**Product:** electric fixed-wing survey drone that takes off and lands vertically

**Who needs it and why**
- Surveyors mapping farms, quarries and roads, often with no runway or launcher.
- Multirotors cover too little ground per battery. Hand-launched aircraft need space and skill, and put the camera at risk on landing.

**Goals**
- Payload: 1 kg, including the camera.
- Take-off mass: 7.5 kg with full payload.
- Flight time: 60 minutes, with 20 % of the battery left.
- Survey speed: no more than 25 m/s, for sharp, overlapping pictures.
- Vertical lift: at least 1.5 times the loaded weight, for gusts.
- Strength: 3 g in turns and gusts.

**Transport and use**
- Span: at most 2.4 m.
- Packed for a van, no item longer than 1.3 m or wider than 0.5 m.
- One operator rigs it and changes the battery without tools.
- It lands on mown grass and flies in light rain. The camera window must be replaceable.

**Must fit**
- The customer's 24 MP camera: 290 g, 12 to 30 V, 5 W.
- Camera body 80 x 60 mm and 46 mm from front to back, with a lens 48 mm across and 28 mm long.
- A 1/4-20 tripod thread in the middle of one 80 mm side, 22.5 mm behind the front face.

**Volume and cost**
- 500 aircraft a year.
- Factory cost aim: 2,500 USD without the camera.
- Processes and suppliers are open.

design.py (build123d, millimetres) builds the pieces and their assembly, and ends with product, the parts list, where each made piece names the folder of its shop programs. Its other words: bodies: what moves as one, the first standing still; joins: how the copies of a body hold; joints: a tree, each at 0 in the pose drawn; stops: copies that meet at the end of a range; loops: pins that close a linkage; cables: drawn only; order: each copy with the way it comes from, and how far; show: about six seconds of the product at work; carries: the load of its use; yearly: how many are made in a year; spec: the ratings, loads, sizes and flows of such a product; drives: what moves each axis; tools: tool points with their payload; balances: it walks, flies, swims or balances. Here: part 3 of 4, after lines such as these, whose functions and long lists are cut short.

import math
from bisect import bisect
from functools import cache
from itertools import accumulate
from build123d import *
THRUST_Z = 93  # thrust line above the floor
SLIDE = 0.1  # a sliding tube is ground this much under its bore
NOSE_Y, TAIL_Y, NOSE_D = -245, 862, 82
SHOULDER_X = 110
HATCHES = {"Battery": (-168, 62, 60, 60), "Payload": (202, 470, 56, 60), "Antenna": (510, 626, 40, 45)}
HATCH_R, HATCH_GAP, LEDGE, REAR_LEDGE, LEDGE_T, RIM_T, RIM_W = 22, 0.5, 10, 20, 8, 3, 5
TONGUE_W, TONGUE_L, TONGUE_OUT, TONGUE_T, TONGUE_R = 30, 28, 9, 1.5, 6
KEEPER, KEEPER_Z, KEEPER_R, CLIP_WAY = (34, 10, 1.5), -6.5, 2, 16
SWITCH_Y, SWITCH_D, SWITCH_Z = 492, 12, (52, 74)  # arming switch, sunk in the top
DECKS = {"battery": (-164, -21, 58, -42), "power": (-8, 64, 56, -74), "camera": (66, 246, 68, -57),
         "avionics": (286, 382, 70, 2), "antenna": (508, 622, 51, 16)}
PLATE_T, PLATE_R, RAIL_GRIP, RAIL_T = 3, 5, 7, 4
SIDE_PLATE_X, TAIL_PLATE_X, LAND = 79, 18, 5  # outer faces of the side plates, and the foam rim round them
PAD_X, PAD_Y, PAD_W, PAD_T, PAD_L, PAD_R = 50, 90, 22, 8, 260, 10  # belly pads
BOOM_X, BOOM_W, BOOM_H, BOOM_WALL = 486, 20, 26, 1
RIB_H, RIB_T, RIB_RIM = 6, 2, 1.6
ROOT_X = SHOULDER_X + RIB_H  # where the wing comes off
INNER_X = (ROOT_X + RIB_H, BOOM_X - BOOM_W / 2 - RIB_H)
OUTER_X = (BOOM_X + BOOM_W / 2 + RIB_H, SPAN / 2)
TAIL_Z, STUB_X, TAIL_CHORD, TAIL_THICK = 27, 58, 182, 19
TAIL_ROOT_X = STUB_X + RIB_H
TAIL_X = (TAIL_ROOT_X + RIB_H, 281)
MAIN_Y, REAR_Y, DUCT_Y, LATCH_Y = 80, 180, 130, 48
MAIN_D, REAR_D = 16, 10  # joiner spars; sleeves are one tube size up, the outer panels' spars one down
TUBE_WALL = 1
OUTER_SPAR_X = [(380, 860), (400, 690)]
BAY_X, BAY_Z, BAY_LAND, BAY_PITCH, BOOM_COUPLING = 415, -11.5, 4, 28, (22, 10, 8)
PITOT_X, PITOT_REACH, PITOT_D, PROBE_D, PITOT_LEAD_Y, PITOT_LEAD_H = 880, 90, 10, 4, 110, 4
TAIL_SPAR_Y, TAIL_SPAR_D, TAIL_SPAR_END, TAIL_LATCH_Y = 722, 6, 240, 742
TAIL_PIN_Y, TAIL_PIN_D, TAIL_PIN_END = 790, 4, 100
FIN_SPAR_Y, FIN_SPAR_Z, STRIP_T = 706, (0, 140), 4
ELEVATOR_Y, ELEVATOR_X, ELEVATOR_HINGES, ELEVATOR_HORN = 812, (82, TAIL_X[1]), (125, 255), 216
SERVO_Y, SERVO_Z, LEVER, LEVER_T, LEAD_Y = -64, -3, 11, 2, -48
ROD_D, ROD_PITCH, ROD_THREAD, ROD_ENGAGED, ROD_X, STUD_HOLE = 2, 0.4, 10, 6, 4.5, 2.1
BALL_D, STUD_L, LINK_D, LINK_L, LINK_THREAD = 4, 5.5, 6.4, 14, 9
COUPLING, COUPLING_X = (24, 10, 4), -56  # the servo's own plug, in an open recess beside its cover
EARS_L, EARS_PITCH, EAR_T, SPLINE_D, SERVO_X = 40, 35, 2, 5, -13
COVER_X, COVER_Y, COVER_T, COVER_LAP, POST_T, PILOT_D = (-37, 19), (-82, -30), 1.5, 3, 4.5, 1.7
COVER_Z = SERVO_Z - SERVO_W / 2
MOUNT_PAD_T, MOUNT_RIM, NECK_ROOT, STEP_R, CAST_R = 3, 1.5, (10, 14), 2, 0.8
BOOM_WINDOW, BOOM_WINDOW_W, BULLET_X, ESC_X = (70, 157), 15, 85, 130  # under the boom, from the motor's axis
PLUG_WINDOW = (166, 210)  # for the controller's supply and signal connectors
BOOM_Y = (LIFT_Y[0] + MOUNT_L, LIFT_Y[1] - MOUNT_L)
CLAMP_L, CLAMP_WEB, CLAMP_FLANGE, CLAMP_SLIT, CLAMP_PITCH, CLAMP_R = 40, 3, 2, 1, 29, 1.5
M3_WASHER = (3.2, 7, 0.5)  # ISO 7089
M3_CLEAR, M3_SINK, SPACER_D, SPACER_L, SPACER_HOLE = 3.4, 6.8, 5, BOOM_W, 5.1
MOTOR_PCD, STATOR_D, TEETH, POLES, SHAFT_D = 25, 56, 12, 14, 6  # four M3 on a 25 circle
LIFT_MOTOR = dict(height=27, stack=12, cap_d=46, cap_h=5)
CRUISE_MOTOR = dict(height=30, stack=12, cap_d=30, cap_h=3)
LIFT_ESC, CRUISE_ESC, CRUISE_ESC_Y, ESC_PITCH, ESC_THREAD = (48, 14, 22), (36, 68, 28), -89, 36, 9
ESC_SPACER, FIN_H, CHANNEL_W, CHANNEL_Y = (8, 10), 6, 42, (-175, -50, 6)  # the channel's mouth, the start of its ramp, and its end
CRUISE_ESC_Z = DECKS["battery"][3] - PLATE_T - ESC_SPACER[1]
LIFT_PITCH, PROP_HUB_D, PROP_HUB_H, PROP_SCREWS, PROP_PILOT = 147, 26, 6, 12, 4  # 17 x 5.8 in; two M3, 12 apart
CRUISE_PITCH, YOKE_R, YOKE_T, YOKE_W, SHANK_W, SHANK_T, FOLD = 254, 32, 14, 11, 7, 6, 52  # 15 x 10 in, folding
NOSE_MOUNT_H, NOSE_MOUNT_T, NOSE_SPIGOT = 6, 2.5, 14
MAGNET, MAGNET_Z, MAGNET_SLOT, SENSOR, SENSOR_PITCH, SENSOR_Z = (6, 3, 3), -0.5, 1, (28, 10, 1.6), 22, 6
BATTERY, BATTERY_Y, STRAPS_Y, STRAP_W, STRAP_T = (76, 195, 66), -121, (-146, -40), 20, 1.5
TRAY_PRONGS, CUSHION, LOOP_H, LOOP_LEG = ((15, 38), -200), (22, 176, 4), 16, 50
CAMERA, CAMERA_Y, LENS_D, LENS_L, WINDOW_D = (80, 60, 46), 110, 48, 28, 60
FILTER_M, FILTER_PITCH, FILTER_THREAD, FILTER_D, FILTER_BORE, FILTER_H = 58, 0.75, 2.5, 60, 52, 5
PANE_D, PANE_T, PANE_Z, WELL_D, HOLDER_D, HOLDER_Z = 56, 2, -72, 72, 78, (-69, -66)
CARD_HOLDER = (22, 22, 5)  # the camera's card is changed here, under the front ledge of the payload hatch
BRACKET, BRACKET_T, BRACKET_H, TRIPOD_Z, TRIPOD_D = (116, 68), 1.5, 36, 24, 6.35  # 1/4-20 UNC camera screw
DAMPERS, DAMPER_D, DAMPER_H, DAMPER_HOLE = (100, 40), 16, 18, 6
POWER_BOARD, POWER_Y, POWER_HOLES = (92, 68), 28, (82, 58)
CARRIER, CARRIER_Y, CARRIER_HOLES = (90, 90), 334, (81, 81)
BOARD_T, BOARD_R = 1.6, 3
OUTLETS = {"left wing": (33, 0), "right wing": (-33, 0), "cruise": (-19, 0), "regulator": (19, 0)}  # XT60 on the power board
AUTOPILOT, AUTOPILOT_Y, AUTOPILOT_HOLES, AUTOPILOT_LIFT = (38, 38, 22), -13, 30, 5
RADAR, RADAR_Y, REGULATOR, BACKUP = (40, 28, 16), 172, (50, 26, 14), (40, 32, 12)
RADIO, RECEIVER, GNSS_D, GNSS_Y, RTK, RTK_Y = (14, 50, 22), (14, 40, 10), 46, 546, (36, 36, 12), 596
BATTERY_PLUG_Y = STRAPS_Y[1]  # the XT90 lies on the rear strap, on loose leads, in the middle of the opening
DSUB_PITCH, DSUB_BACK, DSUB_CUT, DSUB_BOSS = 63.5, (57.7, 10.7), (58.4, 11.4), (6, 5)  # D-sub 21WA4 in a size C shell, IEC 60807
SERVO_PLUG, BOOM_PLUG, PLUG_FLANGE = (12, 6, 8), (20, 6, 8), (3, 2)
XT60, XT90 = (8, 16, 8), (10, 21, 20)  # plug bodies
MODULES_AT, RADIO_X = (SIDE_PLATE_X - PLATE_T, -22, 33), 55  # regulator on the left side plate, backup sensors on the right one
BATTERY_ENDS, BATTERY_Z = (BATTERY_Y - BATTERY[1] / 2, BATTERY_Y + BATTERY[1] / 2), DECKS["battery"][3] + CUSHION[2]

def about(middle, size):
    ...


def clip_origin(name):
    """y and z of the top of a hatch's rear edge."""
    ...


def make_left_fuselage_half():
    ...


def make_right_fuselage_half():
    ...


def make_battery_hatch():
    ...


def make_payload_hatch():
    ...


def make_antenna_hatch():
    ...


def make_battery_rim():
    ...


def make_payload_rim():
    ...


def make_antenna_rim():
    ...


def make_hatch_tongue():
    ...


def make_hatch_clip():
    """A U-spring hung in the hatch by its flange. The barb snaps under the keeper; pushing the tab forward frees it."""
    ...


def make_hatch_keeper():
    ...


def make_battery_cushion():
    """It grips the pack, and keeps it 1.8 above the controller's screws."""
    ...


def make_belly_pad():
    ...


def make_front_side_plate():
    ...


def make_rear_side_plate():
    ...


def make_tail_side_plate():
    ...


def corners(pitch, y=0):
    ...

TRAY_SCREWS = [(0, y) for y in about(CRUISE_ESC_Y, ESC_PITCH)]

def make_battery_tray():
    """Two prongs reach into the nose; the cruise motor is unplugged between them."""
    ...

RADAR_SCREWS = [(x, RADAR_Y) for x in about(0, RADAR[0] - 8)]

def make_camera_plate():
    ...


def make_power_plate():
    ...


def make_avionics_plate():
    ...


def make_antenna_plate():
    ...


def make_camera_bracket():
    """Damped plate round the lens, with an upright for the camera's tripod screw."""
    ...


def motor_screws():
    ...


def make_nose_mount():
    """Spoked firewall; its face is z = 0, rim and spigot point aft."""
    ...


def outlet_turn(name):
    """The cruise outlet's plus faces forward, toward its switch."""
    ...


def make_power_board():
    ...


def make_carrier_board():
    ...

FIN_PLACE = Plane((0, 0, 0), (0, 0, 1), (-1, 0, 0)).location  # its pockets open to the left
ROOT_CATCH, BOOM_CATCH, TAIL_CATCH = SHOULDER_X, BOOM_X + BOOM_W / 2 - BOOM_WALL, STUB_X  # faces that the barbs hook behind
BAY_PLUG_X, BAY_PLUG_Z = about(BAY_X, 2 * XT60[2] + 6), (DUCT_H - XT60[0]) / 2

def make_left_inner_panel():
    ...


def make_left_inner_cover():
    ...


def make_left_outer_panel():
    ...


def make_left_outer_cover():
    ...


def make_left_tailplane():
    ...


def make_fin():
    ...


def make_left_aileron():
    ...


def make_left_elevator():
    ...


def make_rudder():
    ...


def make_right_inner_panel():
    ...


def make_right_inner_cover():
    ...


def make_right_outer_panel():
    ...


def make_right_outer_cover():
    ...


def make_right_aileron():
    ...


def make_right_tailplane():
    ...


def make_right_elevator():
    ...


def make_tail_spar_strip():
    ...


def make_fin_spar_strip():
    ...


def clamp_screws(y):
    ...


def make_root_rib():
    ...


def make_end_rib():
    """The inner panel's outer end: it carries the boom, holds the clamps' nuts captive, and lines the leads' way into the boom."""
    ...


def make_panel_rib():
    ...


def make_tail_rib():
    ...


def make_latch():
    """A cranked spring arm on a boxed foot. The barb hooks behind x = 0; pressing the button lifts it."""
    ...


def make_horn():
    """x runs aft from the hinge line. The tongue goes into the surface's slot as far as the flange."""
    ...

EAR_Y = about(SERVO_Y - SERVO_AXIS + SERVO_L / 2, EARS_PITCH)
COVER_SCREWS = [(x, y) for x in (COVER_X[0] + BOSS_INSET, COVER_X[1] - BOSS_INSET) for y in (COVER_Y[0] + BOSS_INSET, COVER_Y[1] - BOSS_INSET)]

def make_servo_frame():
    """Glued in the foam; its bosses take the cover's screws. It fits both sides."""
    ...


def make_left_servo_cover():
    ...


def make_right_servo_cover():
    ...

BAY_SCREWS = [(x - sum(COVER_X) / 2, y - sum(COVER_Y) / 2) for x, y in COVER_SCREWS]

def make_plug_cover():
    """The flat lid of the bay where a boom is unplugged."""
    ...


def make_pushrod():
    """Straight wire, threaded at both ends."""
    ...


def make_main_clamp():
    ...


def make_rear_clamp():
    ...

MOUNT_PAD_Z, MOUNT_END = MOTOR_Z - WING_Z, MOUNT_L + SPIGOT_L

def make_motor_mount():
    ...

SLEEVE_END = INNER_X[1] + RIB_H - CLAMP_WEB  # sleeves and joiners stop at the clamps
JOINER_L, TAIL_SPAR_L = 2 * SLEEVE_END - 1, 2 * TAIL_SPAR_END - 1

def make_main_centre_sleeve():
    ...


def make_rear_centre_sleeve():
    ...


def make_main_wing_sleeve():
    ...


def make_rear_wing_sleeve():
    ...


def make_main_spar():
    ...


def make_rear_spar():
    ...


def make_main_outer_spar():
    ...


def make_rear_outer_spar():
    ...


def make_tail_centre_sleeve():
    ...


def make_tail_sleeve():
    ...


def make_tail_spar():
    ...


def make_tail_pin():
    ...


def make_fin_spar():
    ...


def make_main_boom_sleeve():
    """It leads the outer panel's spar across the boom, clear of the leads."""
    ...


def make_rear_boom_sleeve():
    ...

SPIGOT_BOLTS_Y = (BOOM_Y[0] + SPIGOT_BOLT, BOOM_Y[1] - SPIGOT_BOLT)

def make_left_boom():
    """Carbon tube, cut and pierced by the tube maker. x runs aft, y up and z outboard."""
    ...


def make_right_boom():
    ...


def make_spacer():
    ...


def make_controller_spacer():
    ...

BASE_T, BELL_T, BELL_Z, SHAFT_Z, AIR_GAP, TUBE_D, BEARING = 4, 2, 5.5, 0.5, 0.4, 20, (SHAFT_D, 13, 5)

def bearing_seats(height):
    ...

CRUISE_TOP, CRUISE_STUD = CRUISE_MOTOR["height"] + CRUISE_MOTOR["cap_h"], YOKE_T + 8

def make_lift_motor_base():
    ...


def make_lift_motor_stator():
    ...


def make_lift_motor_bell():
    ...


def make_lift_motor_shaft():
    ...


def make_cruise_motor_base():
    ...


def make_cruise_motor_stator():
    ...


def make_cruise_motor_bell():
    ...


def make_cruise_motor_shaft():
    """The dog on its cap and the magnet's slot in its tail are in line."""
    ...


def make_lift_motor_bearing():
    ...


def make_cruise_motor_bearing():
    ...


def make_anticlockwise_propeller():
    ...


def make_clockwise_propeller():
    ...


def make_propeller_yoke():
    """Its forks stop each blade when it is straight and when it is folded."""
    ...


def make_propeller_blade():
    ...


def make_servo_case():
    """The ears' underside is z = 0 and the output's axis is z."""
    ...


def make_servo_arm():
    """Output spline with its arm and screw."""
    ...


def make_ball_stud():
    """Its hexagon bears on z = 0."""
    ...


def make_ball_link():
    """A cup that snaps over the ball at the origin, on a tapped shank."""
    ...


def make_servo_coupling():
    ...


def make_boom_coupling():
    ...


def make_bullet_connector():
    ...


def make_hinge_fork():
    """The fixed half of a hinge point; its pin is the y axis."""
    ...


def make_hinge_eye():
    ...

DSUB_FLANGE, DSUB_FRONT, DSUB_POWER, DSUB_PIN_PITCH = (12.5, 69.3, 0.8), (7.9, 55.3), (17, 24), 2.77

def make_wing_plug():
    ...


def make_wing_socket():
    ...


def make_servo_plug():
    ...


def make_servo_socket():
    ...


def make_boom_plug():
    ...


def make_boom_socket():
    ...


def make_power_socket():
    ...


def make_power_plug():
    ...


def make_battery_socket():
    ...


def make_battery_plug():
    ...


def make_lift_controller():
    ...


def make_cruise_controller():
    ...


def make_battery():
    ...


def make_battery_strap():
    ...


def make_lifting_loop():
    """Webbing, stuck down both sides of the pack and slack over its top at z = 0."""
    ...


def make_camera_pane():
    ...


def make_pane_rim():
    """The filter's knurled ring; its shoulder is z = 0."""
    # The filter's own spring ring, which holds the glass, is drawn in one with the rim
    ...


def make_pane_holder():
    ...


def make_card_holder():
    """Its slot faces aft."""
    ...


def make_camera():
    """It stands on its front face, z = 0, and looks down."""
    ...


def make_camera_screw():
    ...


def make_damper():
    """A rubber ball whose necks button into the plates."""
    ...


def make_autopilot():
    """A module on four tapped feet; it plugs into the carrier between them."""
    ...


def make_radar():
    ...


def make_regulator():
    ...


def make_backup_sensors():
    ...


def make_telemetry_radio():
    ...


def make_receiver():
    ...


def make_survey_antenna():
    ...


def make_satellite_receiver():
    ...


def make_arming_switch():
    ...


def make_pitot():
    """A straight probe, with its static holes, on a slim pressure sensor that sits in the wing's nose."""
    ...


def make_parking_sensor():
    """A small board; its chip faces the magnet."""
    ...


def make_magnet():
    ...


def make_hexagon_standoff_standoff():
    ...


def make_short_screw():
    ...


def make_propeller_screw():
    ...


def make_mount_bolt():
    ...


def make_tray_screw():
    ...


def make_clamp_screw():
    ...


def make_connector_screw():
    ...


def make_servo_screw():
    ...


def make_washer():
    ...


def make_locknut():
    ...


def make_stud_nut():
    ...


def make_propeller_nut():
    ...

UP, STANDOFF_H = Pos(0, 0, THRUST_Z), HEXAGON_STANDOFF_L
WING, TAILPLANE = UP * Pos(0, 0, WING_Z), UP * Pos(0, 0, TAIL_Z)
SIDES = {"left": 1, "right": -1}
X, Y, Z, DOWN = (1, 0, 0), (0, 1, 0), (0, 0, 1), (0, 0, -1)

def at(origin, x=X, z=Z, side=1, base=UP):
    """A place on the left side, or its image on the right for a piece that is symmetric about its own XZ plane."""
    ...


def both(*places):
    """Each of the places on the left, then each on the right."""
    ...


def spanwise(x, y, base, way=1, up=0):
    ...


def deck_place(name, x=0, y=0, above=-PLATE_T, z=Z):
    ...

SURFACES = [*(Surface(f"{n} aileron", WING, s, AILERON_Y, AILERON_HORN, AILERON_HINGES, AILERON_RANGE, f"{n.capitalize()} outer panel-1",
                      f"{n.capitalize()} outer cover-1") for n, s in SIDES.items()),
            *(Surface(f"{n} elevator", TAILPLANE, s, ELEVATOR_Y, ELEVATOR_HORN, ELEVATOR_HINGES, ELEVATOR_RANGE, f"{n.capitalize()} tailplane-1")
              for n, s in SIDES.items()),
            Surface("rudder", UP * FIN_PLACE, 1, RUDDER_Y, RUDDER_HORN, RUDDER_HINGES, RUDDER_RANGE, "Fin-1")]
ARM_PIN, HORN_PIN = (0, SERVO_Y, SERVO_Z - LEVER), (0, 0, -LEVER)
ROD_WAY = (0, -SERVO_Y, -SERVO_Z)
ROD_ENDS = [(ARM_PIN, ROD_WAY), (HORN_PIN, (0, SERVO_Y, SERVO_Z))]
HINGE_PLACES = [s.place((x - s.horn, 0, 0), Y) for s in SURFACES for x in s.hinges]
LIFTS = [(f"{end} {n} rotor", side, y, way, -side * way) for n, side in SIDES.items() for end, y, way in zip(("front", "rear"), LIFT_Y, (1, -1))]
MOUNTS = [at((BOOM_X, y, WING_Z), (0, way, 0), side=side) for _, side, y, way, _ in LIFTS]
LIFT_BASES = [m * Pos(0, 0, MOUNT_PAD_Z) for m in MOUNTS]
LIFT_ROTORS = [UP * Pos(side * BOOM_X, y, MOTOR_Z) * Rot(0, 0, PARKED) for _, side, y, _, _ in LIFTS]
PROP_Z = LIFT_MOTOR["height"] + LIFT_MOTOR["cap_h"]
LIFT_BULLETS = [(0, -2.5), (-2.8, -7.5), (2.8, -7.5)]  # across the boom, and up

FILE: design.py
PLUG_X, SUPPLY_BULLETS, SIGNAL_PLUG_Z = sum(PLUG_WINDOW) / 2, [(3, -7), (-3, -7)], -1  # over the second window
CRUISE_BULLETS, CRUISE_BULLET_AT = (-5.5, 0, 5.5), (-182, -53)
NOSE = at((0, NOSE_Y - NOSE_MOUNT_H, 0), z=Y)
CRUISE = NOSE * Rot(180, 0, 0)
YOKE = CRUISE * Pos(0, 0, CRUISE_TOP)
PIVOTS = [YOKE * Rot(0, 0, turn) * Pos(YOKE_R, 0, YOKE_T / 2) for turn in (0, 180)]
FLIP = Rot(180, 0, 0)
BOARDS = [("power", POWER_HOLES, POWER_Y), ("avionics", CARRIER_HOLES, CARRIER_Y)]
STANDOFFS = [deck_place(name, x, y, 0) for name, pitch, middle in BOARDS for x, y in corners(pitch, middle)]
POWER_PLACE, CARRIER_PLACE = (deck_place(name, 0, middle, STANDOFF_H) for name, _, middle in BOARDS)
AUTOPILOT_PLACE = CARRIER_PLACE * Pos(0, AUTOPILOT_Y, BOARD_T)
OUTLET_PLACES = [POWER_PLACE * Pos(x, y, BOARD_T) * Rot(0, 0, outlet_turn(name)) for name, (x, y) in OUTLETS.items()]
BAY_PLACES = [at((BAY_X, DUCT_Y, BAY_Z), side=side, base=WING) for side in SIDES.values()]
BAY_PLUGS = [at((BAY_PLUG_X[0], DUCT_Y - way * BAY_PITCH / 2, BAY_PLUG_Z), (0, 0, -side * way), X, side, WING) for _, side, _, way, _ in LIFTS]
CARD_Y, CARD_Z = HATCHES["Payload"][0] + LEDGE - CARD_HOLDER[1] / 2, HATCHES["Payload"][3] - LEDGE_T
BRACKET_PLACE = deck_place("camera", 0, CAMERA_Y, DAMPER_H)
BATTERY_TOP = BATTERY_Z + BATTERY[2]
BATTERY_PLUG_Z = BATTERY_TOP + STRAP_T + XT90[0] / 2
BATTERY_PLUG_PLACE = at((XT90[2] + 3, BATTERY_PLUG_Y, BATTERY_PLUG_Z), Z, (-1, 0, 0))
CLIP_PLACES = [at((0, *clip_origin(name))) for name in HATCHES]
DSUB_PLACES = [at((ROOT_X + way * (RIB_H - RIB_T), DUCT_Y, 0), Z, (-way, 0, 0), side, WING) for way in (-1, 1) for side in SIDES.values()]
BOOM_FACES = about(BOOM_X, BOOM_W)
CLAMP_FACES = about(BOOM_X, BOOM_W + 2 * CLAMP_WEB)
CLAMP_SCREWS_Y = (*clamp_screws(MAIN_Y), *clamp_screws(REAR_Y))
SHORT_SCREWS = [*(m * Pos(x, y, MOUNT_PAD_Z - MOUNT_PAD_T) * FLIP for m in MOUNTS for x, y in motor_screws()),
                *(NOSE * Pos(x, y, NOSE_MOUNT_T) for x, y in motor_screws()),
                *(p * Pos(0, 0, -PLATE_T) * FLIP for p in STANDOFFS),
                *(p * Pos(0, 0, STANDOFF_H + BOARD_T) for p in STANDOFFS),
                *(AUTOPILOT_PLACE * Pos(x, y, -BOARD_T) * FLIP for x, y in corners((AUTOPILOT_HOLES, AUTOPILOT_HOLES))),
                *(deck_place("camera", x, y, 0) for x, y in RADAR_SCREWS)]
MOUNT_BOLTS = [at((BOOM_FACES[1], y, 0), Y, X, side, WING) for side in SIDES.values() for y in SPIGOT_BOLTS_Y]


def copies(piece, places):
    return [place * piece for place in places]


if __name__ == "__main__":
    assembly = Compound(children=[
        UP * make_left_fuselage_half(),  # Left fuselage half-1
        UP * make_right_fuselage_half(),  # Right fuselage half-1
        UP * make_battery_hatch(),  # Battery hatch-1
        UP * make_payload_hatch(),  # Payload hatch-1
        UP * make_antenna_hatch(),  # Antenna hatch-1
        at((0, 0, HATCHES["Battery"][3])) * make_battery_rim(),  # Battery rim-1
        at((0, 0, HATCHES["Payload"][3])) * make_payload_rim(),  # Payload rim-1
        at((0, 0, HATCHES["Antenna"][3])) * make_antenna_rim(),  # Antenna rim-1
        *copies(make_hatch_tongue(), [at((0, front - TONGUE_OUT, seat + RIM_T)) for front, _, _, seat in HATCHES.values()]),  # Hatch tongue
        *copies(make_hatch_clip(), CLIP_PLACES),  # Hatch clip
        *copies(make_hatch_keeper(), [p * Pos(0, 0, KEEPER_Z) for p in CLIP_PLACES]),  # Hatch keeper
        at((0, CAMERA_Y, PANE_Z)) * make_camera_pane(),  # Camera pane-1
        at((0, CAMERA_Y, HOLDER_Z[0])) * make_pane_rim(),  # Pane rim-1
        at((0, CAMERA_Y, HOLDER_Z[0])) * make_pane_holder(),  # Pane holder-1
        at((0, CARD_Y, CARD_Z), (-1, 0, 0), DOWN) * make_card_holder(),  # Card holder-1
        *copies(make_belly_pad(), both(((PAD_X, PAD_Y, -THRUST_Z), Y, Z, UP))),  # Belly pad
        *copies(make_front_side_plate(), [at((x, 0, 0), Y, X) for x in (SIDE_PLATE_X - PLATE_T, -SIDE_PLATE_X)]),  # Front side plate
        *copies(make_rear_side_plate(), [at((x, 0, 0), Y, X) for x in (SIDE_PLATE_X - PLATE_T, -SIDE_PLATE_X)]),  # Rear side plate
        *copies(make_tail_side_plate(), [at((x, 0, 0), Y, X) for x in (TAIL_PLATE_X - PLATE_T, -TAIL_PLATE_X)]),  # Tail side plate
        deck_place("battery") * make_battery_tray(),  # Battery tray-1
        deck_place("camera") * make_camera_plate(),  # Camera plate-1
        deck_place("power") * make_power_plate(),  # Power plate-1
        deck_place("avionics") * make_avionics_plate(),  # Avionics plate-1
        deck_place("antenna") * make_antenna_plate(),  # Antenna plate-1
        *copies(make_battery_cushion(), both(((sum(TRAY_PRONGS[0]) / 2, TRAY_PRONGS[1] + CUSHION[1] / 2, DECKS["battery"][3]), Y, Z, UP))),  # Battery cushion
        at((0, BATTERY_Y, BATTERY_Z)) * make_battery(),  # Battery-1
        at((0, BATTERY_Y, BATTERY_TOP)) * make_lifting_loop(),  # Lifting loop-1
        *copies(make_battery_strap(), [deck_place("battery", 0, y, 0) for y in STRAPS_Y]),  # Battery strap
        BATTERY_PLUG_PLACE * make_battery_socket(),  # Battery socket-1
        BATTERY_PLUG_PLACE * make_battery_plug(),  # Battery plug-1
        at((0, CRUISE_ESC_Y, CRUISE_ESC_Z)) * make_cruise_controller(),  # Cruise controller-1
        *copies(make_controller_spacer(), [deck_place("battery", x, y) for x, y in TRAY_SCREWS]),  # Controller spacer
        *copies(make_tray_screw(), [deck_place("battery", x, y, M3_WASHER[2]) for x, y in TRAY_SCREWS]),  # Tray screw
        *copies(make_washer(), [deck_place("battery", x, y, 0) for x, y in TRAY_SCREWS]),  # Washer
        *copies(make_damper(), [deck_place("camera", x, y, 0) for x, y in corners(DAMPERS, CAMERA_Y)]),  # Damper
        BRACKET_PLACE * make_camera_bracket(),  # Camera bracket-1
        BRACKET_PLACE * Pos(0, 0, BRACKET_T) * make_camera(),  # Camera-1
        BRACKET_PLACE * Pos(0, -CAMERA[1] / 2 - BRACKET_T, TRIPOD_Z) * Rot(90, 0, 0) * make_camera_screw(),  # Camera screw-1
        *copies(make_hexagon_standoff_standoff(), STANDOFFS),  # Standoff
        POWER_PLACE * make_power_board(),  # Power board-1
        *copies(make_power_socket(), OUTLET_PLACES + BAY_PLUGS),  # Power socket
        *copies(make_power_plug(), OUTLET_PLACES + BAY_PLUGS),  # Power plug
        CARRIER_PLACE * make_carrier_board(),  # Carrier board-1
        AUTOPILOT_PLACE * make_autopilot(),  # Autopilot-1
        deck_place("camera", 0, RADAR_Y, z=DOWN) * make_radar(),  # Radar-1
        at(MODULES_AT, Y, (-1, 0, 0)) * make_regulator(),  # Regulator-1
        at(MODULES_AT, Y, (-1, 0, 0), side=-1) * make_backup_sensors(),  # Backup sensors-1
        deck_place("avionics", RADIO_X, CARRIER_Y, 0) * make_telemetry_radio(),  # Telemetry radio-1
        deck_place("avionics", -RADIO_X, CARRIER_Y, 0) * make_receiver(),  # Receiver-1
        deck_place("antenna", 0, GNSS_Y, 0) * make_satellite_receiver(),  # Satellite receiver-1
        deck_place("antenna", 0, RTK_Y, 0) * make_survey_antenna(),  # Survey antenna-1
        at((0, SWITCH_Y, 0)) * make_arming_switch(),  # Arming switch-1
        NOSE * make_nose_mount(),  # Nose mount-1
        CRUISE * make_cruise_motor_base(),  # Cruise motor base-1
        CRUISE * make_cruise_motor_stator(),  # Cruise motor stator-1
        *copies(make_cruise_motor_bearing(), [CRUISE * Pos(0, 0, z) for z in bearing_seats(CRUISE_MOTOR["height"])]),  # Cruise motor bearing
        CRUISE * make_cruise_motor_bell(),  # Cruise motor bell-1
        CRUISE * make_cruise_motor_shaft(),  # Cruise motor shaft-1
        CRUISE * Pos(0, 0, MAGNET_Z) * make_magnet(),  # Magnet-1
        NOSE * Pos(0, 0, SENSOR_Z) * make_parking_sensor(),  # Parking sensor-1
        YOKE * make_propeller_yoke(),  # Propeller yoke-1
        *copies(make_propeller_blade(), [p * Rot(0, FOLD, 0) for p in PIVOTS]),  # Propeller blade
        YOKE * Pos(0, 0, YOKE_T) * make_propeller_nut(),  # Propeller nut-1
        at((-ROOT_X, MAIN_Y, 0), Y, X, base=WING) * make_main_centre_sleeve(),  # Main centre sleeve-1
        at((-ROOT_X, REAR_Y, 0), Y, X, base=WING) * make_rear_centre_sleeve(),  # Rear centre sleeve-1

        at((-JOINER_L / 2, MAIN_Y, 0), Y, X, base=WING) * make_main_spar(),  # Main spar-1
        at((-JOINER_L / 2, REAR_Y, 0), Y, X, base=WING) * make_rear_spar(),  # Rear spar-1
        *copies(make_root_rib(), both(spanwise(SHOULDER_X, 0, WING), spanwise(INNER_X[0], 0, WING, -1))),  # Root rib
        *copies(make_wing_socket(), DSUB_PLACES[:2]),  # Wing socket
        *copies(make_wing_plug(), DSUB_PLACES[2:]),  # Wing plug
        *copies(make_connector_screw(), [p * Pos(0, y, DSUB_FLANGE[2]) for p in DSUB_PLACES for y in about(0, DSUB_PITCH)]),  # Connector screw
        WING * make_left_inner_panel(),  # Left inner panel-1
        WING * make_right_inner_panel(),  # Right inner panel-1
        WING * make_left_inner_cover(),  # Left inner cover-1
        WING * make_right_inner_cover(),  # Right inner cover-1
        *copies(make_main_wing_sleeve(), both(spanwise(ROOT_X, MAIN_Y, WING))),  # Main wing sleeve
        *copies(make_rear_wing_sleeve(), both(spanwise(ROOT_X, REAR_Y, WING))),  # Rear wing sleeve
        *copies(make_pitot(), [WING * Pos(side * PITOT_X, 0, 0) for side in SIDES.values()]),  # Pitot
        *copies(make_end_rib(), both(spanwise(INNER_X[1], 0, WING))),  # End rib
        at((BOOM_X, 0, 0), Y, X, 1, WING) * make_left_boom(),  # Left boom-1
        at((BOOM_X, 0, 0), Y, X, -1, WING) * make_right_boom(),  # Right boom-1
        *copies(make_main_boom_sleeve(), both(spanwise(BOOM_FACES[0], MAIN_Y, WING))),  # Main boom sleeve
        *copies(make_rear_boom_sleeve(), both(spanwise(BOOM_FACES[0], REAR_Y, WING))),  # Rear boom sleeve
        *copies(make_boom_socket(), both(spanwise(BOOM_FACES[1] + PLUG_FLANGE[1], DUCT_Y, WING))),  # Boom socket
        *copies(make_boom_plug(), both(spanwise(BOOM_FACES[1] + PLUG_FLANGE[1], DUCT_Y, WING, -1))),  # Boom plug
        *copies(make_main_clamp(), both(*(spanwise(x, MAIN_Y, WING, way) for x, way in zip(CLAMP_FACES, (-1, 1))))),  # Main clamp
        *copies(make_rear_clamp(), both(*(spanwise(x, REAR_Y, WING, way) for x, way in zip(CLAMP_FACES, (-1, 1))))),  # Rear clamp
        *copies(make_spacer(), both(*(spanwise(BOOM_FACES[1], y, WING) for y in CLAMP_SCREWS_Y)) + MOUNT_BOLTS),  # Spacer
        *copies(make_clamp_screw(), both(*(spanwise(CLAMP_FACES[1], y, WING) for y in CLAMP_SCREWS_Y))),  # Clamp screw
        *copies(make_mount_bolt(), MOUNT_BOLTS),  # Mount bolt
        *copies(make_locknut(), both(*(spanwise(INNER_X[1], y, WING, -1) for y in CLAMP_SCREWS_Y))),  # Locknut
        *copies(make_locknut(), [p * Pos(0, 0, -BOOM_W) * FLIP for p in MOUNT_BOLTS]),  # Locknut
        *copies(make_motor_mount(), MOUNTS),  # Motor mount
        *copies(make_lift_controller(), [m * Pos(ESC_X, 0, BOOM_H / 2 - BOOM_WALL) for m in MOUNTS]),  # Lift controller
        *copies(make_bullet_connector(), [m * Pos(BULLET_X, y, z) for m in MOUNTS for y, z in LIFT_BULLETS]),  # Bullet connector
        *copies(make_bullet_connector(), [at((x, *CRUISE_BULLET_AT), Y) for x in CRUISE_BULLETS]),  # Bullet connector
        *copies(make_bullet_connector(), [m * Pos(PLUG_X, y, z) for m in MOUNTS for y, z in SUPPLY_BULLETS]),  # Bullet connector
        *copies(make_lift_motor_base(), LIFT_BASES),  # Lift motor base
        *copies(make_lift_motor_stator(), LIFT_BASES),  # Lift motor stator
        *copies(make_lift_motor_bearing(), [p * Pos(0, 0, z) for p in LIFT_BASES for z in bearing_seats(LIFT_MOTOR["height"])]),  # Lift motor bearing
        *copies(make_lift_motor_bell(), LIFT_ROTORS),  # Lift motor bell
        *copies(make_lift_motor_shaft(), LIFT_ROTORS),  # Lift motor shaft
        *copies(make_anticlockwise_propeller(), [p * Pos(0, 0, PROP_Z) for p, unit in zip(LIFT_ROTORS, LIFTS) if unit[4] > 0]),  # Anticlockwise propeller
        *copies(make_clockwise_propeller(), [p * Pos(0, 0, PROP_Z) for p, unit in zip(LIFT_ROTORS, LIFTS) if unit[4] < 0]),  # Clockwise propeller
        *copies(make_propeller_screw(), [p * Pos(x, 0, PROP_Z + PROP_HUB_H) for p in LIFT_ROTORS for x in about(0, PROP_SCREWS)]),  # Propeller screw
        *copies(make_short_screw(), SHORT_SCREWS),  # Short screw
        *copies(make_panel_rib(), both(spanwise(OUTER_X[0], 0, WING, -1))),  # Panel rib
        WING * make_left_outer_panel(),  # Left outer panel-1
        WING * make_right_outer_panel(),  # Right outer panel-1
        WING * make_left_outer_cover(),  # Left outer cover-1
        WING * make_right_outer_cover(),  # Right outer cover-1
        *copies(make_main_outer_spar(), both(spanwise(OUTER_SPAR_X[0][0], MAIN_Y, WING))),  # Main outer spar
        *copies(make_rear_outer_spar(), both(spanwise(OUTER_SPAR_X[1][0], REAR_Y, WING))),  # Rear outer spar
        WING * make_left_aileron(),  # Left aileron-1
        WING * make_right_aileron(),  # Right aileron-1
        *copies(make_latch(), both(((ROOT_CATCH, LATCH_Y, 0), X, Z, WING), ((BOOM_CATCH, LATCH_Y, 0), X, Z, WING), ((TAIL_CATCH, TAIL_LATCH_Y, 0), X, Z, TAILPLANE))),  # Latch
        *copies(make_servo_socket(), both(spanwise(TAIL_ROOT_X, ELEVATOR_Y + LEAD_Y, TAILPLANE))),  # Servo socket
        *copies(make_servo_plug(), both(spanwise(TAIL_ROOT_X, ELEVATOR_Y + LEAD_Y, TAILPLANE, -1))),  # Servo plug
        at((-TAIL_ROOT_X, TAIL_SPAR_Y, 0), Y, X, base=TAILPLANE) * make_tail_centre_sleeve(),  # Tail centre sleeve-1
        at((-TAIL_SPAR_L / 2, TAIL_SPAR_Y, 0), Y, X, base=TAILPLANE) * make_tail_spar(),  # Tail spar-1
        at((-TAIL_PIN_END, TAIL_PIN_Y, 0), Y, X, base=TAILPLANE) * make_tail_pin(),  # Tail pin-1
        *copies(make_tail_rib(), both(spanwise(STUB_X, 0, TAILPLANE), spanwise(TAIL_X[0], 0, TAILPLANE, -1))),  # Tail rib
        TAILPLANE * make_left_tailplane(),  # Left tailplane-1
        TAILPLANE * make_right_tailplane(),  # Right tailplane-1
        *copies(make_tail_sleeve(), both(spanwise(TAIL_ROOT_X, TAIL_SPAR_Y, TAILPLANE))),  # Tail sleeve
        *copies(make_tail_spar_strip(), both(((TAIL_SPAR_END, TAIL_SPAR_Y, -TAIL_SPAR_D / 2 - TUBE_WALL - STRIP_T), X, Z, TAILPLANE))),  # Tail spar strip
        TAILPLANE * make_left_elevator(),  # Left elevator-1
        TAILPLANE * make_right_elevator(),  # Right elevator-1
        UP * FIN_PLACE * make_fin(),  # Fin-1
        at((0, FIN_SPAR_Y, FIN_SPAR_Z[0])) * make_fin_spar(),  # Fin spar-1
        UP * FIN_PLACE * Pos(FIN_SPAR_Z[1], FIN_SPAR_Y, -TAIL_SPAR_D / 2 - STRIP_T) * make_fin_spar_strip(),  # Fin spar strip-1
        UP * FIN_PLACE * make_rudder(),  # Rudder-1
        *copies(make_hinge_fork(), HINGE_PLACES),  # Hinge fork
        *copies(make_hinge_eye(), HINGE_PLACES),  # Hinge eye
        *copies(make_servo_frame(), [s.place((0, 0 if s.side > 0 else sum(COVER_Y), 0)) for s in SURFACES]),  # Servo frame
        *copies(make_servo_frame(), [p * Pos(-sum(COVER_X) / 2, -sum(COVER_Y) / 2, -COVER_Z) for p in BAY_PLACES]),  # Servo frame
        *copies(make_plug_cover(), [p * FLIP for p in BAY_PLACES]),  # Plug cover
        *copies(make_boom_coupling(), both(((BAY_X, DUCT_Y, BAY_PLUG_Z), X, Z, WING))),  # Boom coupling
        *copies(make_left_servo_cover(), [s.place() for s in SURFACES if s.side > 0]),  # Left servo cover
        *copies(make_right_servo_cover(), [s.place(x=(-1, 0, 0)) for s in SURFACES if s.side < 0]),  # Right servo cover
        *copies(make_servo_case(), [s.place((SERVO_X, SERVO_Y, SERVO_Z), Y, X) for s in SURFACES]),  # Servo case
        *copies(make_servo_arm(), [s.place((SERVO_X, SERVO_Y, SERVO_Z), DOWN, X) for s in SURFACES]),  # Servo arm
        *copies(make_servo_screw(), [s.place((SERVO_X + EAR_T, y, SERVO_Z), Y, X) for s in SURFACES for y in EAR_Y]),  # Servo screw
        *copies(make_servo_screw(), [s.place((x, y, COVER_Z - COVER_T), Y, DOWN) for s in SURFACES for x, y in COVER_SCREWS]),  # Servo screw
        *copies(make_servo_screw(), [NOSE * Pos(x, 0, SENSOR_Z + SENSOR[2]) for x in about(0, SENSOR_PITCH)]),  # Servo screw
        *copies(make_servo_screw(), [p * FLIP * Pos(x, y, COVER_T) for p in BAY_PLACES for x, y in BAY_SCREWS]),  # Servo screw
        *copies(make_servo_coupling(), [s.place((COUPLING_X, LEAD_Y, 0)) for s in SURFACES]),  # Servo coupling
        *copies(make_servo_coupling(), [m * Pos(PLUG_X, 0, SIGNAL_PLUG_Z) for m in MOUNTS]),  # Servo coupling
        *copies(make_pushrod(), [s.place((ROD_X, SERVO_Y / 2, SERVO_Z / 2 - LEVER), ROD_WAY, X) for s in SURFACES]),  # Pushrod
        *copies(make_ball_link(), [s.place((ROD_X, y, z), way, X) for s in SURFACES for (_, y, z), way in ROD_ENDS]),  # Ball link
        *copies(make_ball_stud(), [s.place((LEVER_T / 2, y, z), Y, X) for s in SURFACES for (_, y, z), _ in ROD_ENDS]),  # Ball stud
        *copies(make_stud_nut(), [s.place((-LEVER_T / 2, y, z), Y, (-1, 0, 0)) for s in SURFACES for (_, y, z), _ in ROD_ENDS]),  # Stud nut
        *copies(make_horn(), [s.place(x=Y) for s in SURFACES]),  # Horn
    ])


# ======== Product

GREY, BLACK, CARBON = "#767676 plastic", "black plastic", "#2b2b2d plastic"


def made(names, material, finish, **more):
    return {name: {"folder": name.lower().replace(" ", "_"), "material": material, "finish": finish, **more} for name in names}


def handed(*names):
    return [f"{side.capitalize()} {name}" for name in names for side in SIDES]


def bought(what, material, finish, grams, *threads, **more):
    return {"bought": what, "material": material, "finish": finish, "grams": grams, **({"threads": list(threads)} if threads else {}), **more}


def thread(start, end, d=3, pitch=0.5, male=False):
    return {"male": male, "d": d, "pitch": pitch, "from": list(start), "to": list(end)}


def carbon_tube(d, length, less=0):
    """Roll-wrapped on a mandrel, so the bore holds its size; a tube that slides is ground outside."""
    grams = round(math.pi * (d - TUBE_WALL) * TUBE_WALL * length * 1.55e-3, 1)
    outside = f"{d - less:g} +0/-0.05, ground," if less else d
    return bought(f"carbon fibre tube {outside} x {d - 2 * TUBE_WALL} +0.05/0, {length:.0f} long", "carbon fibre", CARBON, grams)


def outrunner(name, what, grams, shaft_threads):
    base, stator, bell, shaft = grams
    return {f"{name} motor base": bought(what, "aluminium 7075", "#9a9a9a paint", base, *(thread((x, y, 0), (x, y, BASE_T)) for x, y in motor_screws())),
            f"{name} motor stator": bought(what, "copper on silicon steel", "copper", stator),
            f"{name} motor bearing": bought(what, "bearing steel", "steel", 2.7),
            f"{name} motor bell": bought(what, "aluminium and steel", "#cfcfcf paint", bell),
            f"{name} motor shaft": bought(what, "aluminium and steel", "black anodised", shaft, *shaft_threads)}


SERVO, HINGE = "digital servo 17 g, metal gears, 6 V, 0.34 N m, 0.13 s for 60 deg", "nylon hinge point 3 x 40, steel pin"
FOLDING, BALL_LINK = "folding propeller 15 x 10 in with keyed aluminium yoke, bore 6", "ball link M2, nylon cup on a steel ball stud"
BOOM = (f"carbon fibre box tube {BOOM_H} x {BOOM_W} x {BOOM_WALL} with 45 degree plies, {BOOM_Y[1] - BOOM_Y[0]} long, cut and pierced, "
        "edges rounded and sealed")
FILTER = f"protective filter M{FILTER_M} x {FILTER_PITCH}, coated toughened glass {PANE_T} thick"
PIECES = {
    **made([*handed("fuselage half", "inner panel", "inner cover", "outer panel", "outer cover", "aileron", "tailplane", "elevator"),
            *(f"{name} hatch" for name in HATCHES), "Fin", "Rudder", "Tail spar strip", "Fin spar strip"], "foam", GREY),
    **made([*(f"{name} rim" for name in HATCHES), "Belly pad", "Battery cushion"], "foam", "#3a3a3a plastic"),
    **made(["Front side plate", "Rear side plate", "Tail side plate", "Camera plate", "Power plate", "Avionics plate", "Antenna plate"], "plywood", "black paint"),
    **made(["Battery tray", "Hatch tongue", "Hatch keeper"], "PC", BLACK),
    **made(["Root rib", "End rib", "Panel rib", "Tail rib", *handed("servo cover"), "Servo frame", "Horn"], "PA6-GF30", GREY),
    **made(["Nose mount"], "PA6-GF30", BLACK),
    **made(["Plug cover"], "PC", GREY),
    **made(["Latch"], "PA6", GREY),
    **made(["Hatch clip"], "PA6", GREY, flexible=True),
    **made(["Motor mount"], "aluminium A380", "#767676 paint"),
    **made(["Main clamp", "Rear clamp"], "aluminium 6061-T6", "grey anodised"),
    **made(["Camera bracket"], "aluminium 5052-H32", "black anodised"),
    **made(["Pushrod"], "stainless steel 304", "stainless steel"),
    **made(["Power board", "Carrier board"], "FR4", BLACK),
    "Main centre sleeve": carbon_tube(MAIN_D + 2 * TUBE_WALL, 2 * ROOT_X),
    "Rear centre sleeve": carbon_tube(REAR_D + 2 * TUBE_WALL, 2 * ROOT_X),
    "Main wing sleeve": carbon_tube(MAIN_D + 2 * TUBE_WALL, SLEEVE_END - ROOT_X),
    "Rear wing sleeve": carbon_tube(REAR_D + 2 * TUBE_WALL, SLEEVE_END - ROOT_X),
    "Main spar": carbon_tube(MAIN_D, JOINER_L, SLIDE),
    "Rear spar": carbon_tube(REAR_D, JOINER_L, SLIDE),
    "Main outer spar": carbon_tube(MAIN_D - 2 * TUBE_WALL, OUTER_SPAR_X[0][1] - OUTER_SPAR_X[0][0], SLIDE),
    "Rear outer spar": carbon_tube(REAR_D - 2 * TUBE_WALL, OUTER_SPAR_X[1][1] - OUTER_SPAR_X[1][0], SLIDE),
    "Tail centre sleeve": carbon_tube(TAIL_SPAR_D + 2 * TUBE_WALL, 2 * TAIL_ROOT_X),
    "Tail sleeve": carbon_tube(TAIL_SPAR_D + 2 * TUBE_WALL, TAIL_SPAR_END - TAIL_ROOT_X),
    "Tail spar": carbon_tube(TAIL_SPAR_D, TAIL_SPAR_L, SLIDE),
    "Tail pin": carbon_tube(TAIL_PIN_D, 2 * TAIL_PIN_END, SLIDE),
    "Fin spar": carbon_tube(TAIL_SPAR_D, FIN_SPAR_Z[1] - FIN_SPAR_Z[0]),
    "Main boom sleeve": carbon_tube(MAIN_D, BOOM_W),
    "Rear boom sleeve": carbon_tube(REAR_D, BOOM_W),
    **{name: bought(BOOM, "carbon fibre", "#767676 paint", 79) for name in handed("boom")},
    "Spacer": bought(f"aluminium spacer tube {SPACER_D} x 3.2, {SPACER_L} long, anodised", "aluminium", "black anodised", 0.6),
    "Controller spacer": bought(f"aluminium spacer tube {ESC_SPACER[0]} x 3.2, {ESC_SPACER[1]} long, anodised", "aluminium", "black anodised", 1.1),
    **outrunner("Lift", "brushless outrunner motor 5612, 400 KV, 22.2 V 40 A", (24, 118, 52, 14),
                [thread((x, 0, PROP_Z), (x, 0, LIFT_MOTOR["height"])) for x in about(0, PROP_SCREWS)]),
    **outrunner("Cruise", "brushless outrunner motor 5612, 500 KV, 22.2 V 60 A, with keyed shaft for propeller parking", (26, 118, 60, 18),
                [thread((0, 0, CRUISE_TOP + CRUISE_STUD), (0, 0, CRUISE_TOP + YOKE_T - 3), SHAFT_D, 1, True)]),
    "Anticlockwise propeller": bought("carbon propeller 17 x 5.8 in, anticlockwise", "carbon fibre", CARBON, 29),
    "Clockwise propeller": bought("carbon propeller 17 x 5.8 in, clockwise", "carbon fibre", CARBON, 29),
    "Propeller yoke": bought(FOLDING, "aluminium 7075", "#b4b4b4 paint", 22),
    "Propeller blade": bought(FOLDING, "pa6, glass-filled", "#555555 plastic", 12),
    "Lift controller": bought("brushless speed controller 50 A, 22.2 V, finned", "aluminium", "black anodised", 26),
    "Bullet connector": bought("bullet connector pair 4 mm, 70 A, in insulating sleeves", "brass", BLACK, 2),
    "Parking sensor": bought("magnetic angle sensor module, 12 bit, 5 V", "FR4", "#1f6b3a plastic", 1.5),
    "Cruise controller": bought("brushless speed controller 80 A, 22.2 V, with current limit and angle input for propeller parking, finned case",
                                "aluminium", "black anodised", 78,
                                *(thread((0, y, 0), (0, y, -ESC_THREAD)) for y in about(0, ESC_PITCH))),
    "Servo case": bought(SERVO, "pa6, glass-filled", BLACK, 16),
    "Servo arm": bought(SERVO, "pa6, glass-filled", BLACK, 1),
    "Hinge fork": bought(HINGE, "PA6", GREY, 0.25),
    "Hinge eye": bought(HINGE, "PA6", GREY, 0.2),
    "Ball link": bought(BALL_LINK, "PA6", BLACK, 0.25, thread((LINK_L, 0, 0), (LINK_L - LINK_THREAD, 0, 0), ROD_D, ROD_PITCH)),
    "Ball stud": bought(BALL_LINK, "steel", "zinc steel", 0.5, thread((0, 0, 0), (0, 0, -STUD_L), ROD_D, ROD_PITCH, True)),
    "Servo coupling": bought("servo lead plug and socket with lock clip, 3 contacts", "PA6", BLACK, 1.2),
    "Boom coupling": bought("keyed wire-to-wire plug and socket with latch, 12 contacts of 3 A", "PA6", BLACK, 2.5),
    "Battery": bought("semi-solid lithium battery pack 6S 22.2 V 22 Ah with protection board, fuse and thermistor", "lithium polymer", "#27406e plastic", 2150),
    "Battery strap": bought("hook-and-loop battery strap 20 x 400", "fabric", BLACK, 8),
    "Lifting loop": bought("self-adhesive webbing lifting loop 20 x 185", "fabric", "#c0281e plastic", 3),
    "Battery socket": bought("XT90 connector, male, 90 A, 180 A for 10 s", "PA6", "#e0b020 plastic", 7),
    "Battery plug": bought("XT90-S anti-spark connector, female, 90 A, 180 A for 10 s", "PA6", "#e0b020 plastic", 8),
    "Power socket": bought("XT60 connector, female, 60 A, 120 A for 10 s", "PA6", "#e0b020 plastic", 3.5),
    "Power plug": bought("XT60 connector, male, 60 A, 120 A for 10 s", "PA6", "#e0b020 plastic", 3.5),
    "Wing socket": bought("D-sub 21WA4 connector, female, 4 x 40 A and 17 signal contacts", "steel", "zinc steel", 22),
    "Wing plug": bought("D-sub 21WA4 connector, male, 4 x 40 A and 17 signal contacts", "steel", "zinc steel", 22),
    "Servo socket": bought("servo connector, 3 contacts, female", "PA6", BLACK, 0.8),
    "Servo plug": bought("servo connector, 3 contacts, male", "PA6", BLACK, 0.8),
    "Boom socket": bought("flanged blind-mate connector with guide pins, 8 contacts, female", "PA6", BLACK, 1.8),
    "Boom plug": bought("flanged blind-mate connector with guide pins, 8 contacts, male", "PA6", BLACK, 1.8),
    "Camera pane": bought(FILTER, "glass", "clear", 12),
    "Pane rim": bought(FILTER, "aluminium", "black anodised", 9, thread((0, 0, 0), (0, 0, FILTER_THREAD), FILTER_M, FILTER_PITCH, True)),
    "Pane holder": bought(f"filter adapter ring M{FILTER_M} x {FILTER_PITCH}, {HOLDER_D} across", "aluminium", "black anodised", 17,
                          thread((0, 0, 0), (0, 0, HOLDER_Z[1] - HOLDER_Z[0]), FILTER_M, FILTER_PITCH)),
    "Card holder": bought("microSD card extension, push-push holder on a flat lead", "ABS", BLACK, 3),
    "Camera": bought("survey camera 24 MP with 25 mm lens, 12 to 30 V 5 W", "aluminium", "black anodised", 290,
                     thread((0, -CAMERA[1] / 2, TRIPOD_Z - BRACKET_T), (0, 8 - CAMERA[1] / 2, TRIPOD_Z - BRACKET_T), TRIPOD_D, 1.27)),
    "Camera screw": bought("knurled camera screw 1/4-20 x 8", "stainless steel", "stainless steel", 8, thread((0, 0, 0), (0, 0, -8), TRIPOD_D, 1.27, True)),
    "Damper": bought(f"rubber damping ball {DAMPER_D} x {DAMPER_H}", "rubber", "black rubber", 3),
    "Autopilot": bought("autopilot module 5 V 2.5 W with three inertial sensors", "aluminium", "black anodised", 36,
                        *(thread((x, y, 0), (x, y, 6)) for x, y in corners((AUTOPILOT_HOLES, AUTOPILOT_HOLES)))),
    "Backup sensors": bought("backup inertial and barometric sensor unit, 5 V 1 W", "ABS", BLACK, 16),
    "Radar": bought("landing radar 24 GHz, 5 V 1 W", "aluminium", "#d8d8d8 plastic", 22, *(thread((x, 0, 0), (x, 0, 5)) for x, _ in RADAR_SCREWS)),
    "Regulator": bought("switching regulator 22.2 V to 6 V 10 A", "aluminium", "#a02820 paint", 28),
    "Telemetry radio": bought("telemetry radio 900 MHz with built-in antenna, 5 V 2 W", "aluminium", "black anodised", 24),
    "Receiver": bought("radio control receiver 2.4 GHz with built-in antenna, 5 V", "ABS", BLACK, 9),
    "Satellite receiver": bought("satellite receiver with compass, 5 V", "ABS", BLACK, 28),
    "Survey antenna": bought("RTK survey receiver with patch antenna, 5 V", "ABS", "#d8d8d8 plastic", 30),
    "Arming switch": bought("latching arming push switch 12 mm with lamp", "ABS", "#555555 plastic", 4),
    "Pitot": bought("pitot probe with digital airspeed sensor, 5 V", "aluminium", "#b4b4b4 paint", 7),
    "Standoff": bought("hexagon standoff M3 x 10, female-female, 5.5 across flats, brass", "brass", "brass", 1.76,
                       thread((0, 0, 0), (0, 0, STANDOFF_H / 2)), thread((0, 0, STANDOFF_H), (0, 0, STANDOFF_H / 2))),
    "Magnet": bought("neodymium block magnet {} x {} x {}, magnetised along its length".format(*MAGNET), "steel", "nickel", 0.4),
    # The M3 screws that have no locknut carry a nylon locking patch
    **{name: {"bought": what} for name, what in {
        "Short screw": "ISO7380 M3x6", "Propeller screw": "ISO7380 M3x10", "Mount bolt": "ISO7380 M3x25",
        "Tray screw": "ISO7380 M3x20", "Clamp screw": "ISO10642 M3x35", "Connector screw": "TAPPING 2.9x9.5", "Servo screw": "TAPPING 2.2x6.5",
        "Washer": "ISO7089 M3", "Locknut": "ISO10511 M3", "Stud nut": "ISO10511 M2", "Propeller nut": "ISO7040 M6"}.items()},
}


def each(name, first, count=1):
    return [f"{name}-{k}" for k in range(first, first + count)]


def put(names, way=None, travel=40, **more):
    return {"put": names if isinstance(names, list) else [names], **({"from": list(way), "travel": travel} if way else {}), **more}


def group(name, *steps):
    return {"group": name, "steps": list(steps)}


def back(way):
    return [-v for v in way]


HALVES = ["Left fuselage half-1", "Right fuselage half-1"]
bodies, joins, joints, loops, drives, stops, order = {"airframe": []}, [], [], [], [], [], []


def glue(one, *others):
    joins.extend([one, other, "glue"] for other in others)


def hinge(name, on, where, axis, travel=None, **more):
    joints.append({"name": name, "type": "hinge", "on": on, "moves": name, "at": list(where), "axis": list(axis), **({"range": travel} if travel else {}), **more})


def hang(k):
    """Hinges, servo and linkage of control surface k. Gives the steps that fit them to their panel."""
    s, n = SURFACES[k], k + 1
    first = 1 + sum(len(other.hinges) for other in SURFACES[:k])
    forks, eyes = each("Hinge fork", first, len(s.hinges)), each("Hinge eye", first, len(s.hinges))
    cover = f"{'Left' if s.side > 0 else 'Right'} servo cover-{k // 2 + 1}"
    case, arm, rod, horn, coupling = (f"{name}-{n}" for name in ("Servo case", "Servo arm", "Pushrod", "Horn", "Servo coupling"))
    links, studs, nuts = (each(name, 2 * n - 1, 2) for name in ("Ball link", "Ball stud", "Stud nut"))
    axis, out, under, aft = s.way(s.side, 0, 0), s.way(1, 0, 0), s.way(0, 0, -1), s.way(*Vector(ROD_WAY).normalized())
    bodies.update({s.name: [s.copy, horn, *eyes, studs[1], nuts[1]], f"{s.name} servo": [arm, studs[0], nuts[0]], f"{s.name} rod": [rod, *links]})
    hinge(s.name, "airframe", s.point(0, 0, 0), axis, s.travel)
    hinge(f"{s.name} servo", "airframe", s.point(0, SERVO_Y, SERVO_Z), axis, s.travel)
    hinge(f"{s.name} rod", f"{s.name} servo", s.point(ROD_X, *ARM_PIN[1:]), axis)
    loops.append({"between": [f"{s.name} rod", s.name], "at": s.point(ROD_X, *HORN_PIN[1:]), "axis": axis, "type": "ball"})
    drives.append({"joint": f"{s.name} servo", "by": [case, arm], "rated": 0.12, "peak": 0.34, "speed": 460})
    glue(s.copy, horn, *eyes)
    glue(s.carrier, *forks, coupling)  # the coupling sticks on foam tape, under a strip of film
    glue(s.seat, f"Servo frame-{n}")
    # To change a servo, its lead is unplugged, its ball link snapped off and its cover unscrewed
    return [group(f"hinged {s.name}", put(s.copy), *(put([fork, eye], back(Y), 30) for fork, eye in zip(forks, eyes))),
            put(f"@hinged {s.name}", Y, 90),
            put(f"Servo frame-{n}", under),
            group(f"{s.name} drive",
                  group(f"{s.name} linkage", put(rod), put([links[0], studs[0]], back(aft), 20), put([links[1], studs[1]], aft, 20),
                        put([case, arm], back(out), 20), put(horn, back(out), 20), put(nuts, back(out), 20)),
                  put(f"@{s.name} linkage"), put(cover, path=[[12 * v for v in under], [30 * v for v in under]]), put(each("Servo screw", 2 * n - 1, 2), out, 30)),
            put(f"@{s.name} drive", under, 40),
            put(each("Servo screw", 2 * len(SURFACES) + 4 * k + 1, 4), under),
            put(coupling, under)]


def motor(name, n):
    """The fixed and the turning parts of a motor."""
    return [f"{name} motor base-{n}", f"{name} motor stator-{n}", *each(f"{name} motor bearing", 2 * n - 1, 2)], [f"{name} motor bell-{n}", f"{name} motor shaft-{n}"]


# ---- Fuselage: the decks are fitted out on the bench and slid into the left half, and the right half closes over them
LEFT, RIGHT = X, back(X)
for half, n in zip(HALVES, (1, 2)):
    glue(half, *(f"{name} side plate-{n}" for name in ("Front", "Rear", "Tail")), f"Belly pad-{n}", f"Root rib-{2 * n - 1}", f"Tail rib-{2 * n - 1}",
         "Battery tray-1", "Camera plate-1", "Power plate-1", "Avionics plate-1", "Antenna plate-1", "Nose mount-1", "Fin-1", "Fin spar-1", "Arming switch-1",
         "Main centre sleeve-1", "Rear centre sleeve-1", "Tail centre sleeve-1", "Tail pin-1", "Pane holder-1", "Card holder-1", *each("Hatch keeper", 1, 3),
         *(f"{name} rim-1" for name in HATCHES))
    for plate, sleeve in (("Front", "Main"), ("Rear", "Rear"), ("Tail", "Tail")):
        glue(f"{plate} side plate-{n}", f"{sleeve} centre sleeve-1")
    glue(f"Root rib-{2 * n - 1}", "Main centre sleeve-1", "Rear centre sleeve-1")
    glue(f"Tail rib-{2 * n - 1}", "Tail centre sleeve-1", f"Servo socket-{n}")
glue(*HALVES)
# These modules, like the lift controllers, stick on foam tape and peel off
glue("Avionics plate-1", "Telemetry radio-1", "Receiver-1")
glue("Front side plate-1", "Regulator-1")
glue("Front side plate-2", "Backup sensors-1")
glue("Antenna plate-1", "Satellite receiver-1", "Survey antenna-1")
glue("Battery tray-1", *each("Battery cushion", 1, 2))
glue("Battery-1", "Lifting loop-1")
glue("Cruise motor shaft-1", "Magnet-1")
glue("Fin-1", "Fin spar-1", "Fin spar strip-1")
joins += [[damper, plate, "snap"] for damper in each("Damper", 1, 4) for plate in ("Camera plate-1", "Camera bracket-1")]
joins += [[socket, "Power board-1", "solder"] for socket in each("Power socket", 1, 4)]
# XT plugs hold by their sprung contacts, and pull off by hand
joins += [[f"Power plug-{n}", f"Power socket-{n}", "press"] for n in range(1, 9)] + [["Battery plug-1", "Battery socket-1", "press"]]
joins += [[half, "Battery strap-2", "rests"] for half in ("Battery plug-1", "Battery socket-1")]
# The straps close by hook and loop
joins += [[strap, other, "tie"] for strap in each("Battery strap", 1, 2) for other in ("Battery-1", "Battery tray-1")]
fixed, turning = motor("Cruise", 1)
order += [
    put(HALVES[0]),
    put(["Front side plate-1", "Rear side plate-1", "Tail side plate-1"], RIGHT, 100),
    put("Regulator-1", RIGHT, 100),
    group("battery deck", put("Battery tray-1"), put(each("Controller spacer", 1, 2), DOWN), put("Cruise controller-1", DOWN), put(each("Washer", 1, 2), Z),
          put(each("Tray screw", 1, 2), Z), put(each("Battery cushion", 1, 2), Z)),
    group("camera deck", put("Camera plate-1"), put("Radar-1", DOWN), put(each("Short screw", 41, 2), Z), put(each("Damper", 1, 4), Z), put("Camera bracket-1", Z)),
    group("power unit", put("Power board-1"), put(each("Power socket", 1, 4), Z)),
    group("power deck", put("Power plate-1"), put(each("Standoff", 1, 4), Z), put(each("Short screw", 21, 4), DOWN), put("@power unit", Z),
          put(each("Short screw", 29, 4), Z)),
    group("autopilot unit", put("Carrier board-1"), put("Autopilot-1", Z), put(each("Short screw", 37, 4), DOWN)),
    group("avionics deck", put("Avionics plate-1"), put(each("Standoff", 5, 4), Z), put(each("Short screw", 25, 4), DOWN), put("@autopilot unit", Z),
          put(each("Short screw", 33, 4), Z), put(["Telemetry radio-1", "Receiver-1"], Z)),
    group("antenna deck", put("Antenna plate-1"), put(["Satellite receiver-1", "Survey antenna-1"], Z)),
    *(put(f"@{name} deck", RIGHT, 100) for name in DECKS),
    put(["Pane holder-1", "Card holder-1", "Arming switch-1"], RIGHT, 80),
    group("fin", put("Fin-1"), put("Fin spar-1", LEFT), put("Fin spar strip-1", LEFT), *hang(4)),
    put("@fin", RIGHT),
    group("right half", put(HALVES[1]), put(["Front side plate-2", "Rear side plate-2", "Tail side plate-2"], LEFT, 100), put("Backup sensors-1", LEFT, 100)),
    put("@right half", RIGHT, 140),
    put(["Main centre sleeve-1", "Rear centre sleeve-1", "Tail centre sleeve-1", "Tail pin-1"], LEFT, 260),
    group("nose", put("Nose mount-1"), put(fixed + turning, back(Y)), put(each("Short screw", 17, 4), Y), put("Magnet-1", Y),
          put("Parking sensor-1", Y), put(each("Servo screw", 6 * len(SURFACES) + 1, 2), Y)),
    put("@nose", back(Y)),
    put(each("Bullet connector", 3 * len(LIFTS) + 1, 3), path=[[0, 0, 40], [0, 80, 0], [0, 0, 140]]),
    put(each("Belly pad", 1, 2), DOWN),
    put(["Camera pane-1", "Pane rim-1"], DOWN),
    put(each("Hatch keeper", 1, 3), path=[[0, -KEEPER[1] - 2, 0], [0, 0, 40]]),
    put([f"{name} rim-1" for name in HATCHES], Z, 50),
    put(each("Power plug", 1, 4), Z, 130),
]
for k, out in enumerate((LEFT, RIGHT)):
    order += [group(f"fuselage rib {k + 1}", put(f"Root rib-{2 * k + 1}"), put(f"Wing socket-{k + 1}", out), put(each("Connector screw", 2 * k + 1, 2), out)),
              put(f"@fuselage rib {k + 1}", out),
              group(f"stub rib {k + 1}", put(f"Tail rib-{2 * k + 1}"), put(f"Servo socket-{k + 1}", out)),
              put(f"@stub rib {k + 1}", out, 60)]
order.append(put(["Main spar-1", "Rear spar-1", "Tail spar-1"], LEFT, 650))

# ---- Wings, booms and tailplane halves: each is built aside, slid onto its spars and latched
# Sleeves, ribs and clamps are bonded with the spars in them as a jig
propellers = []
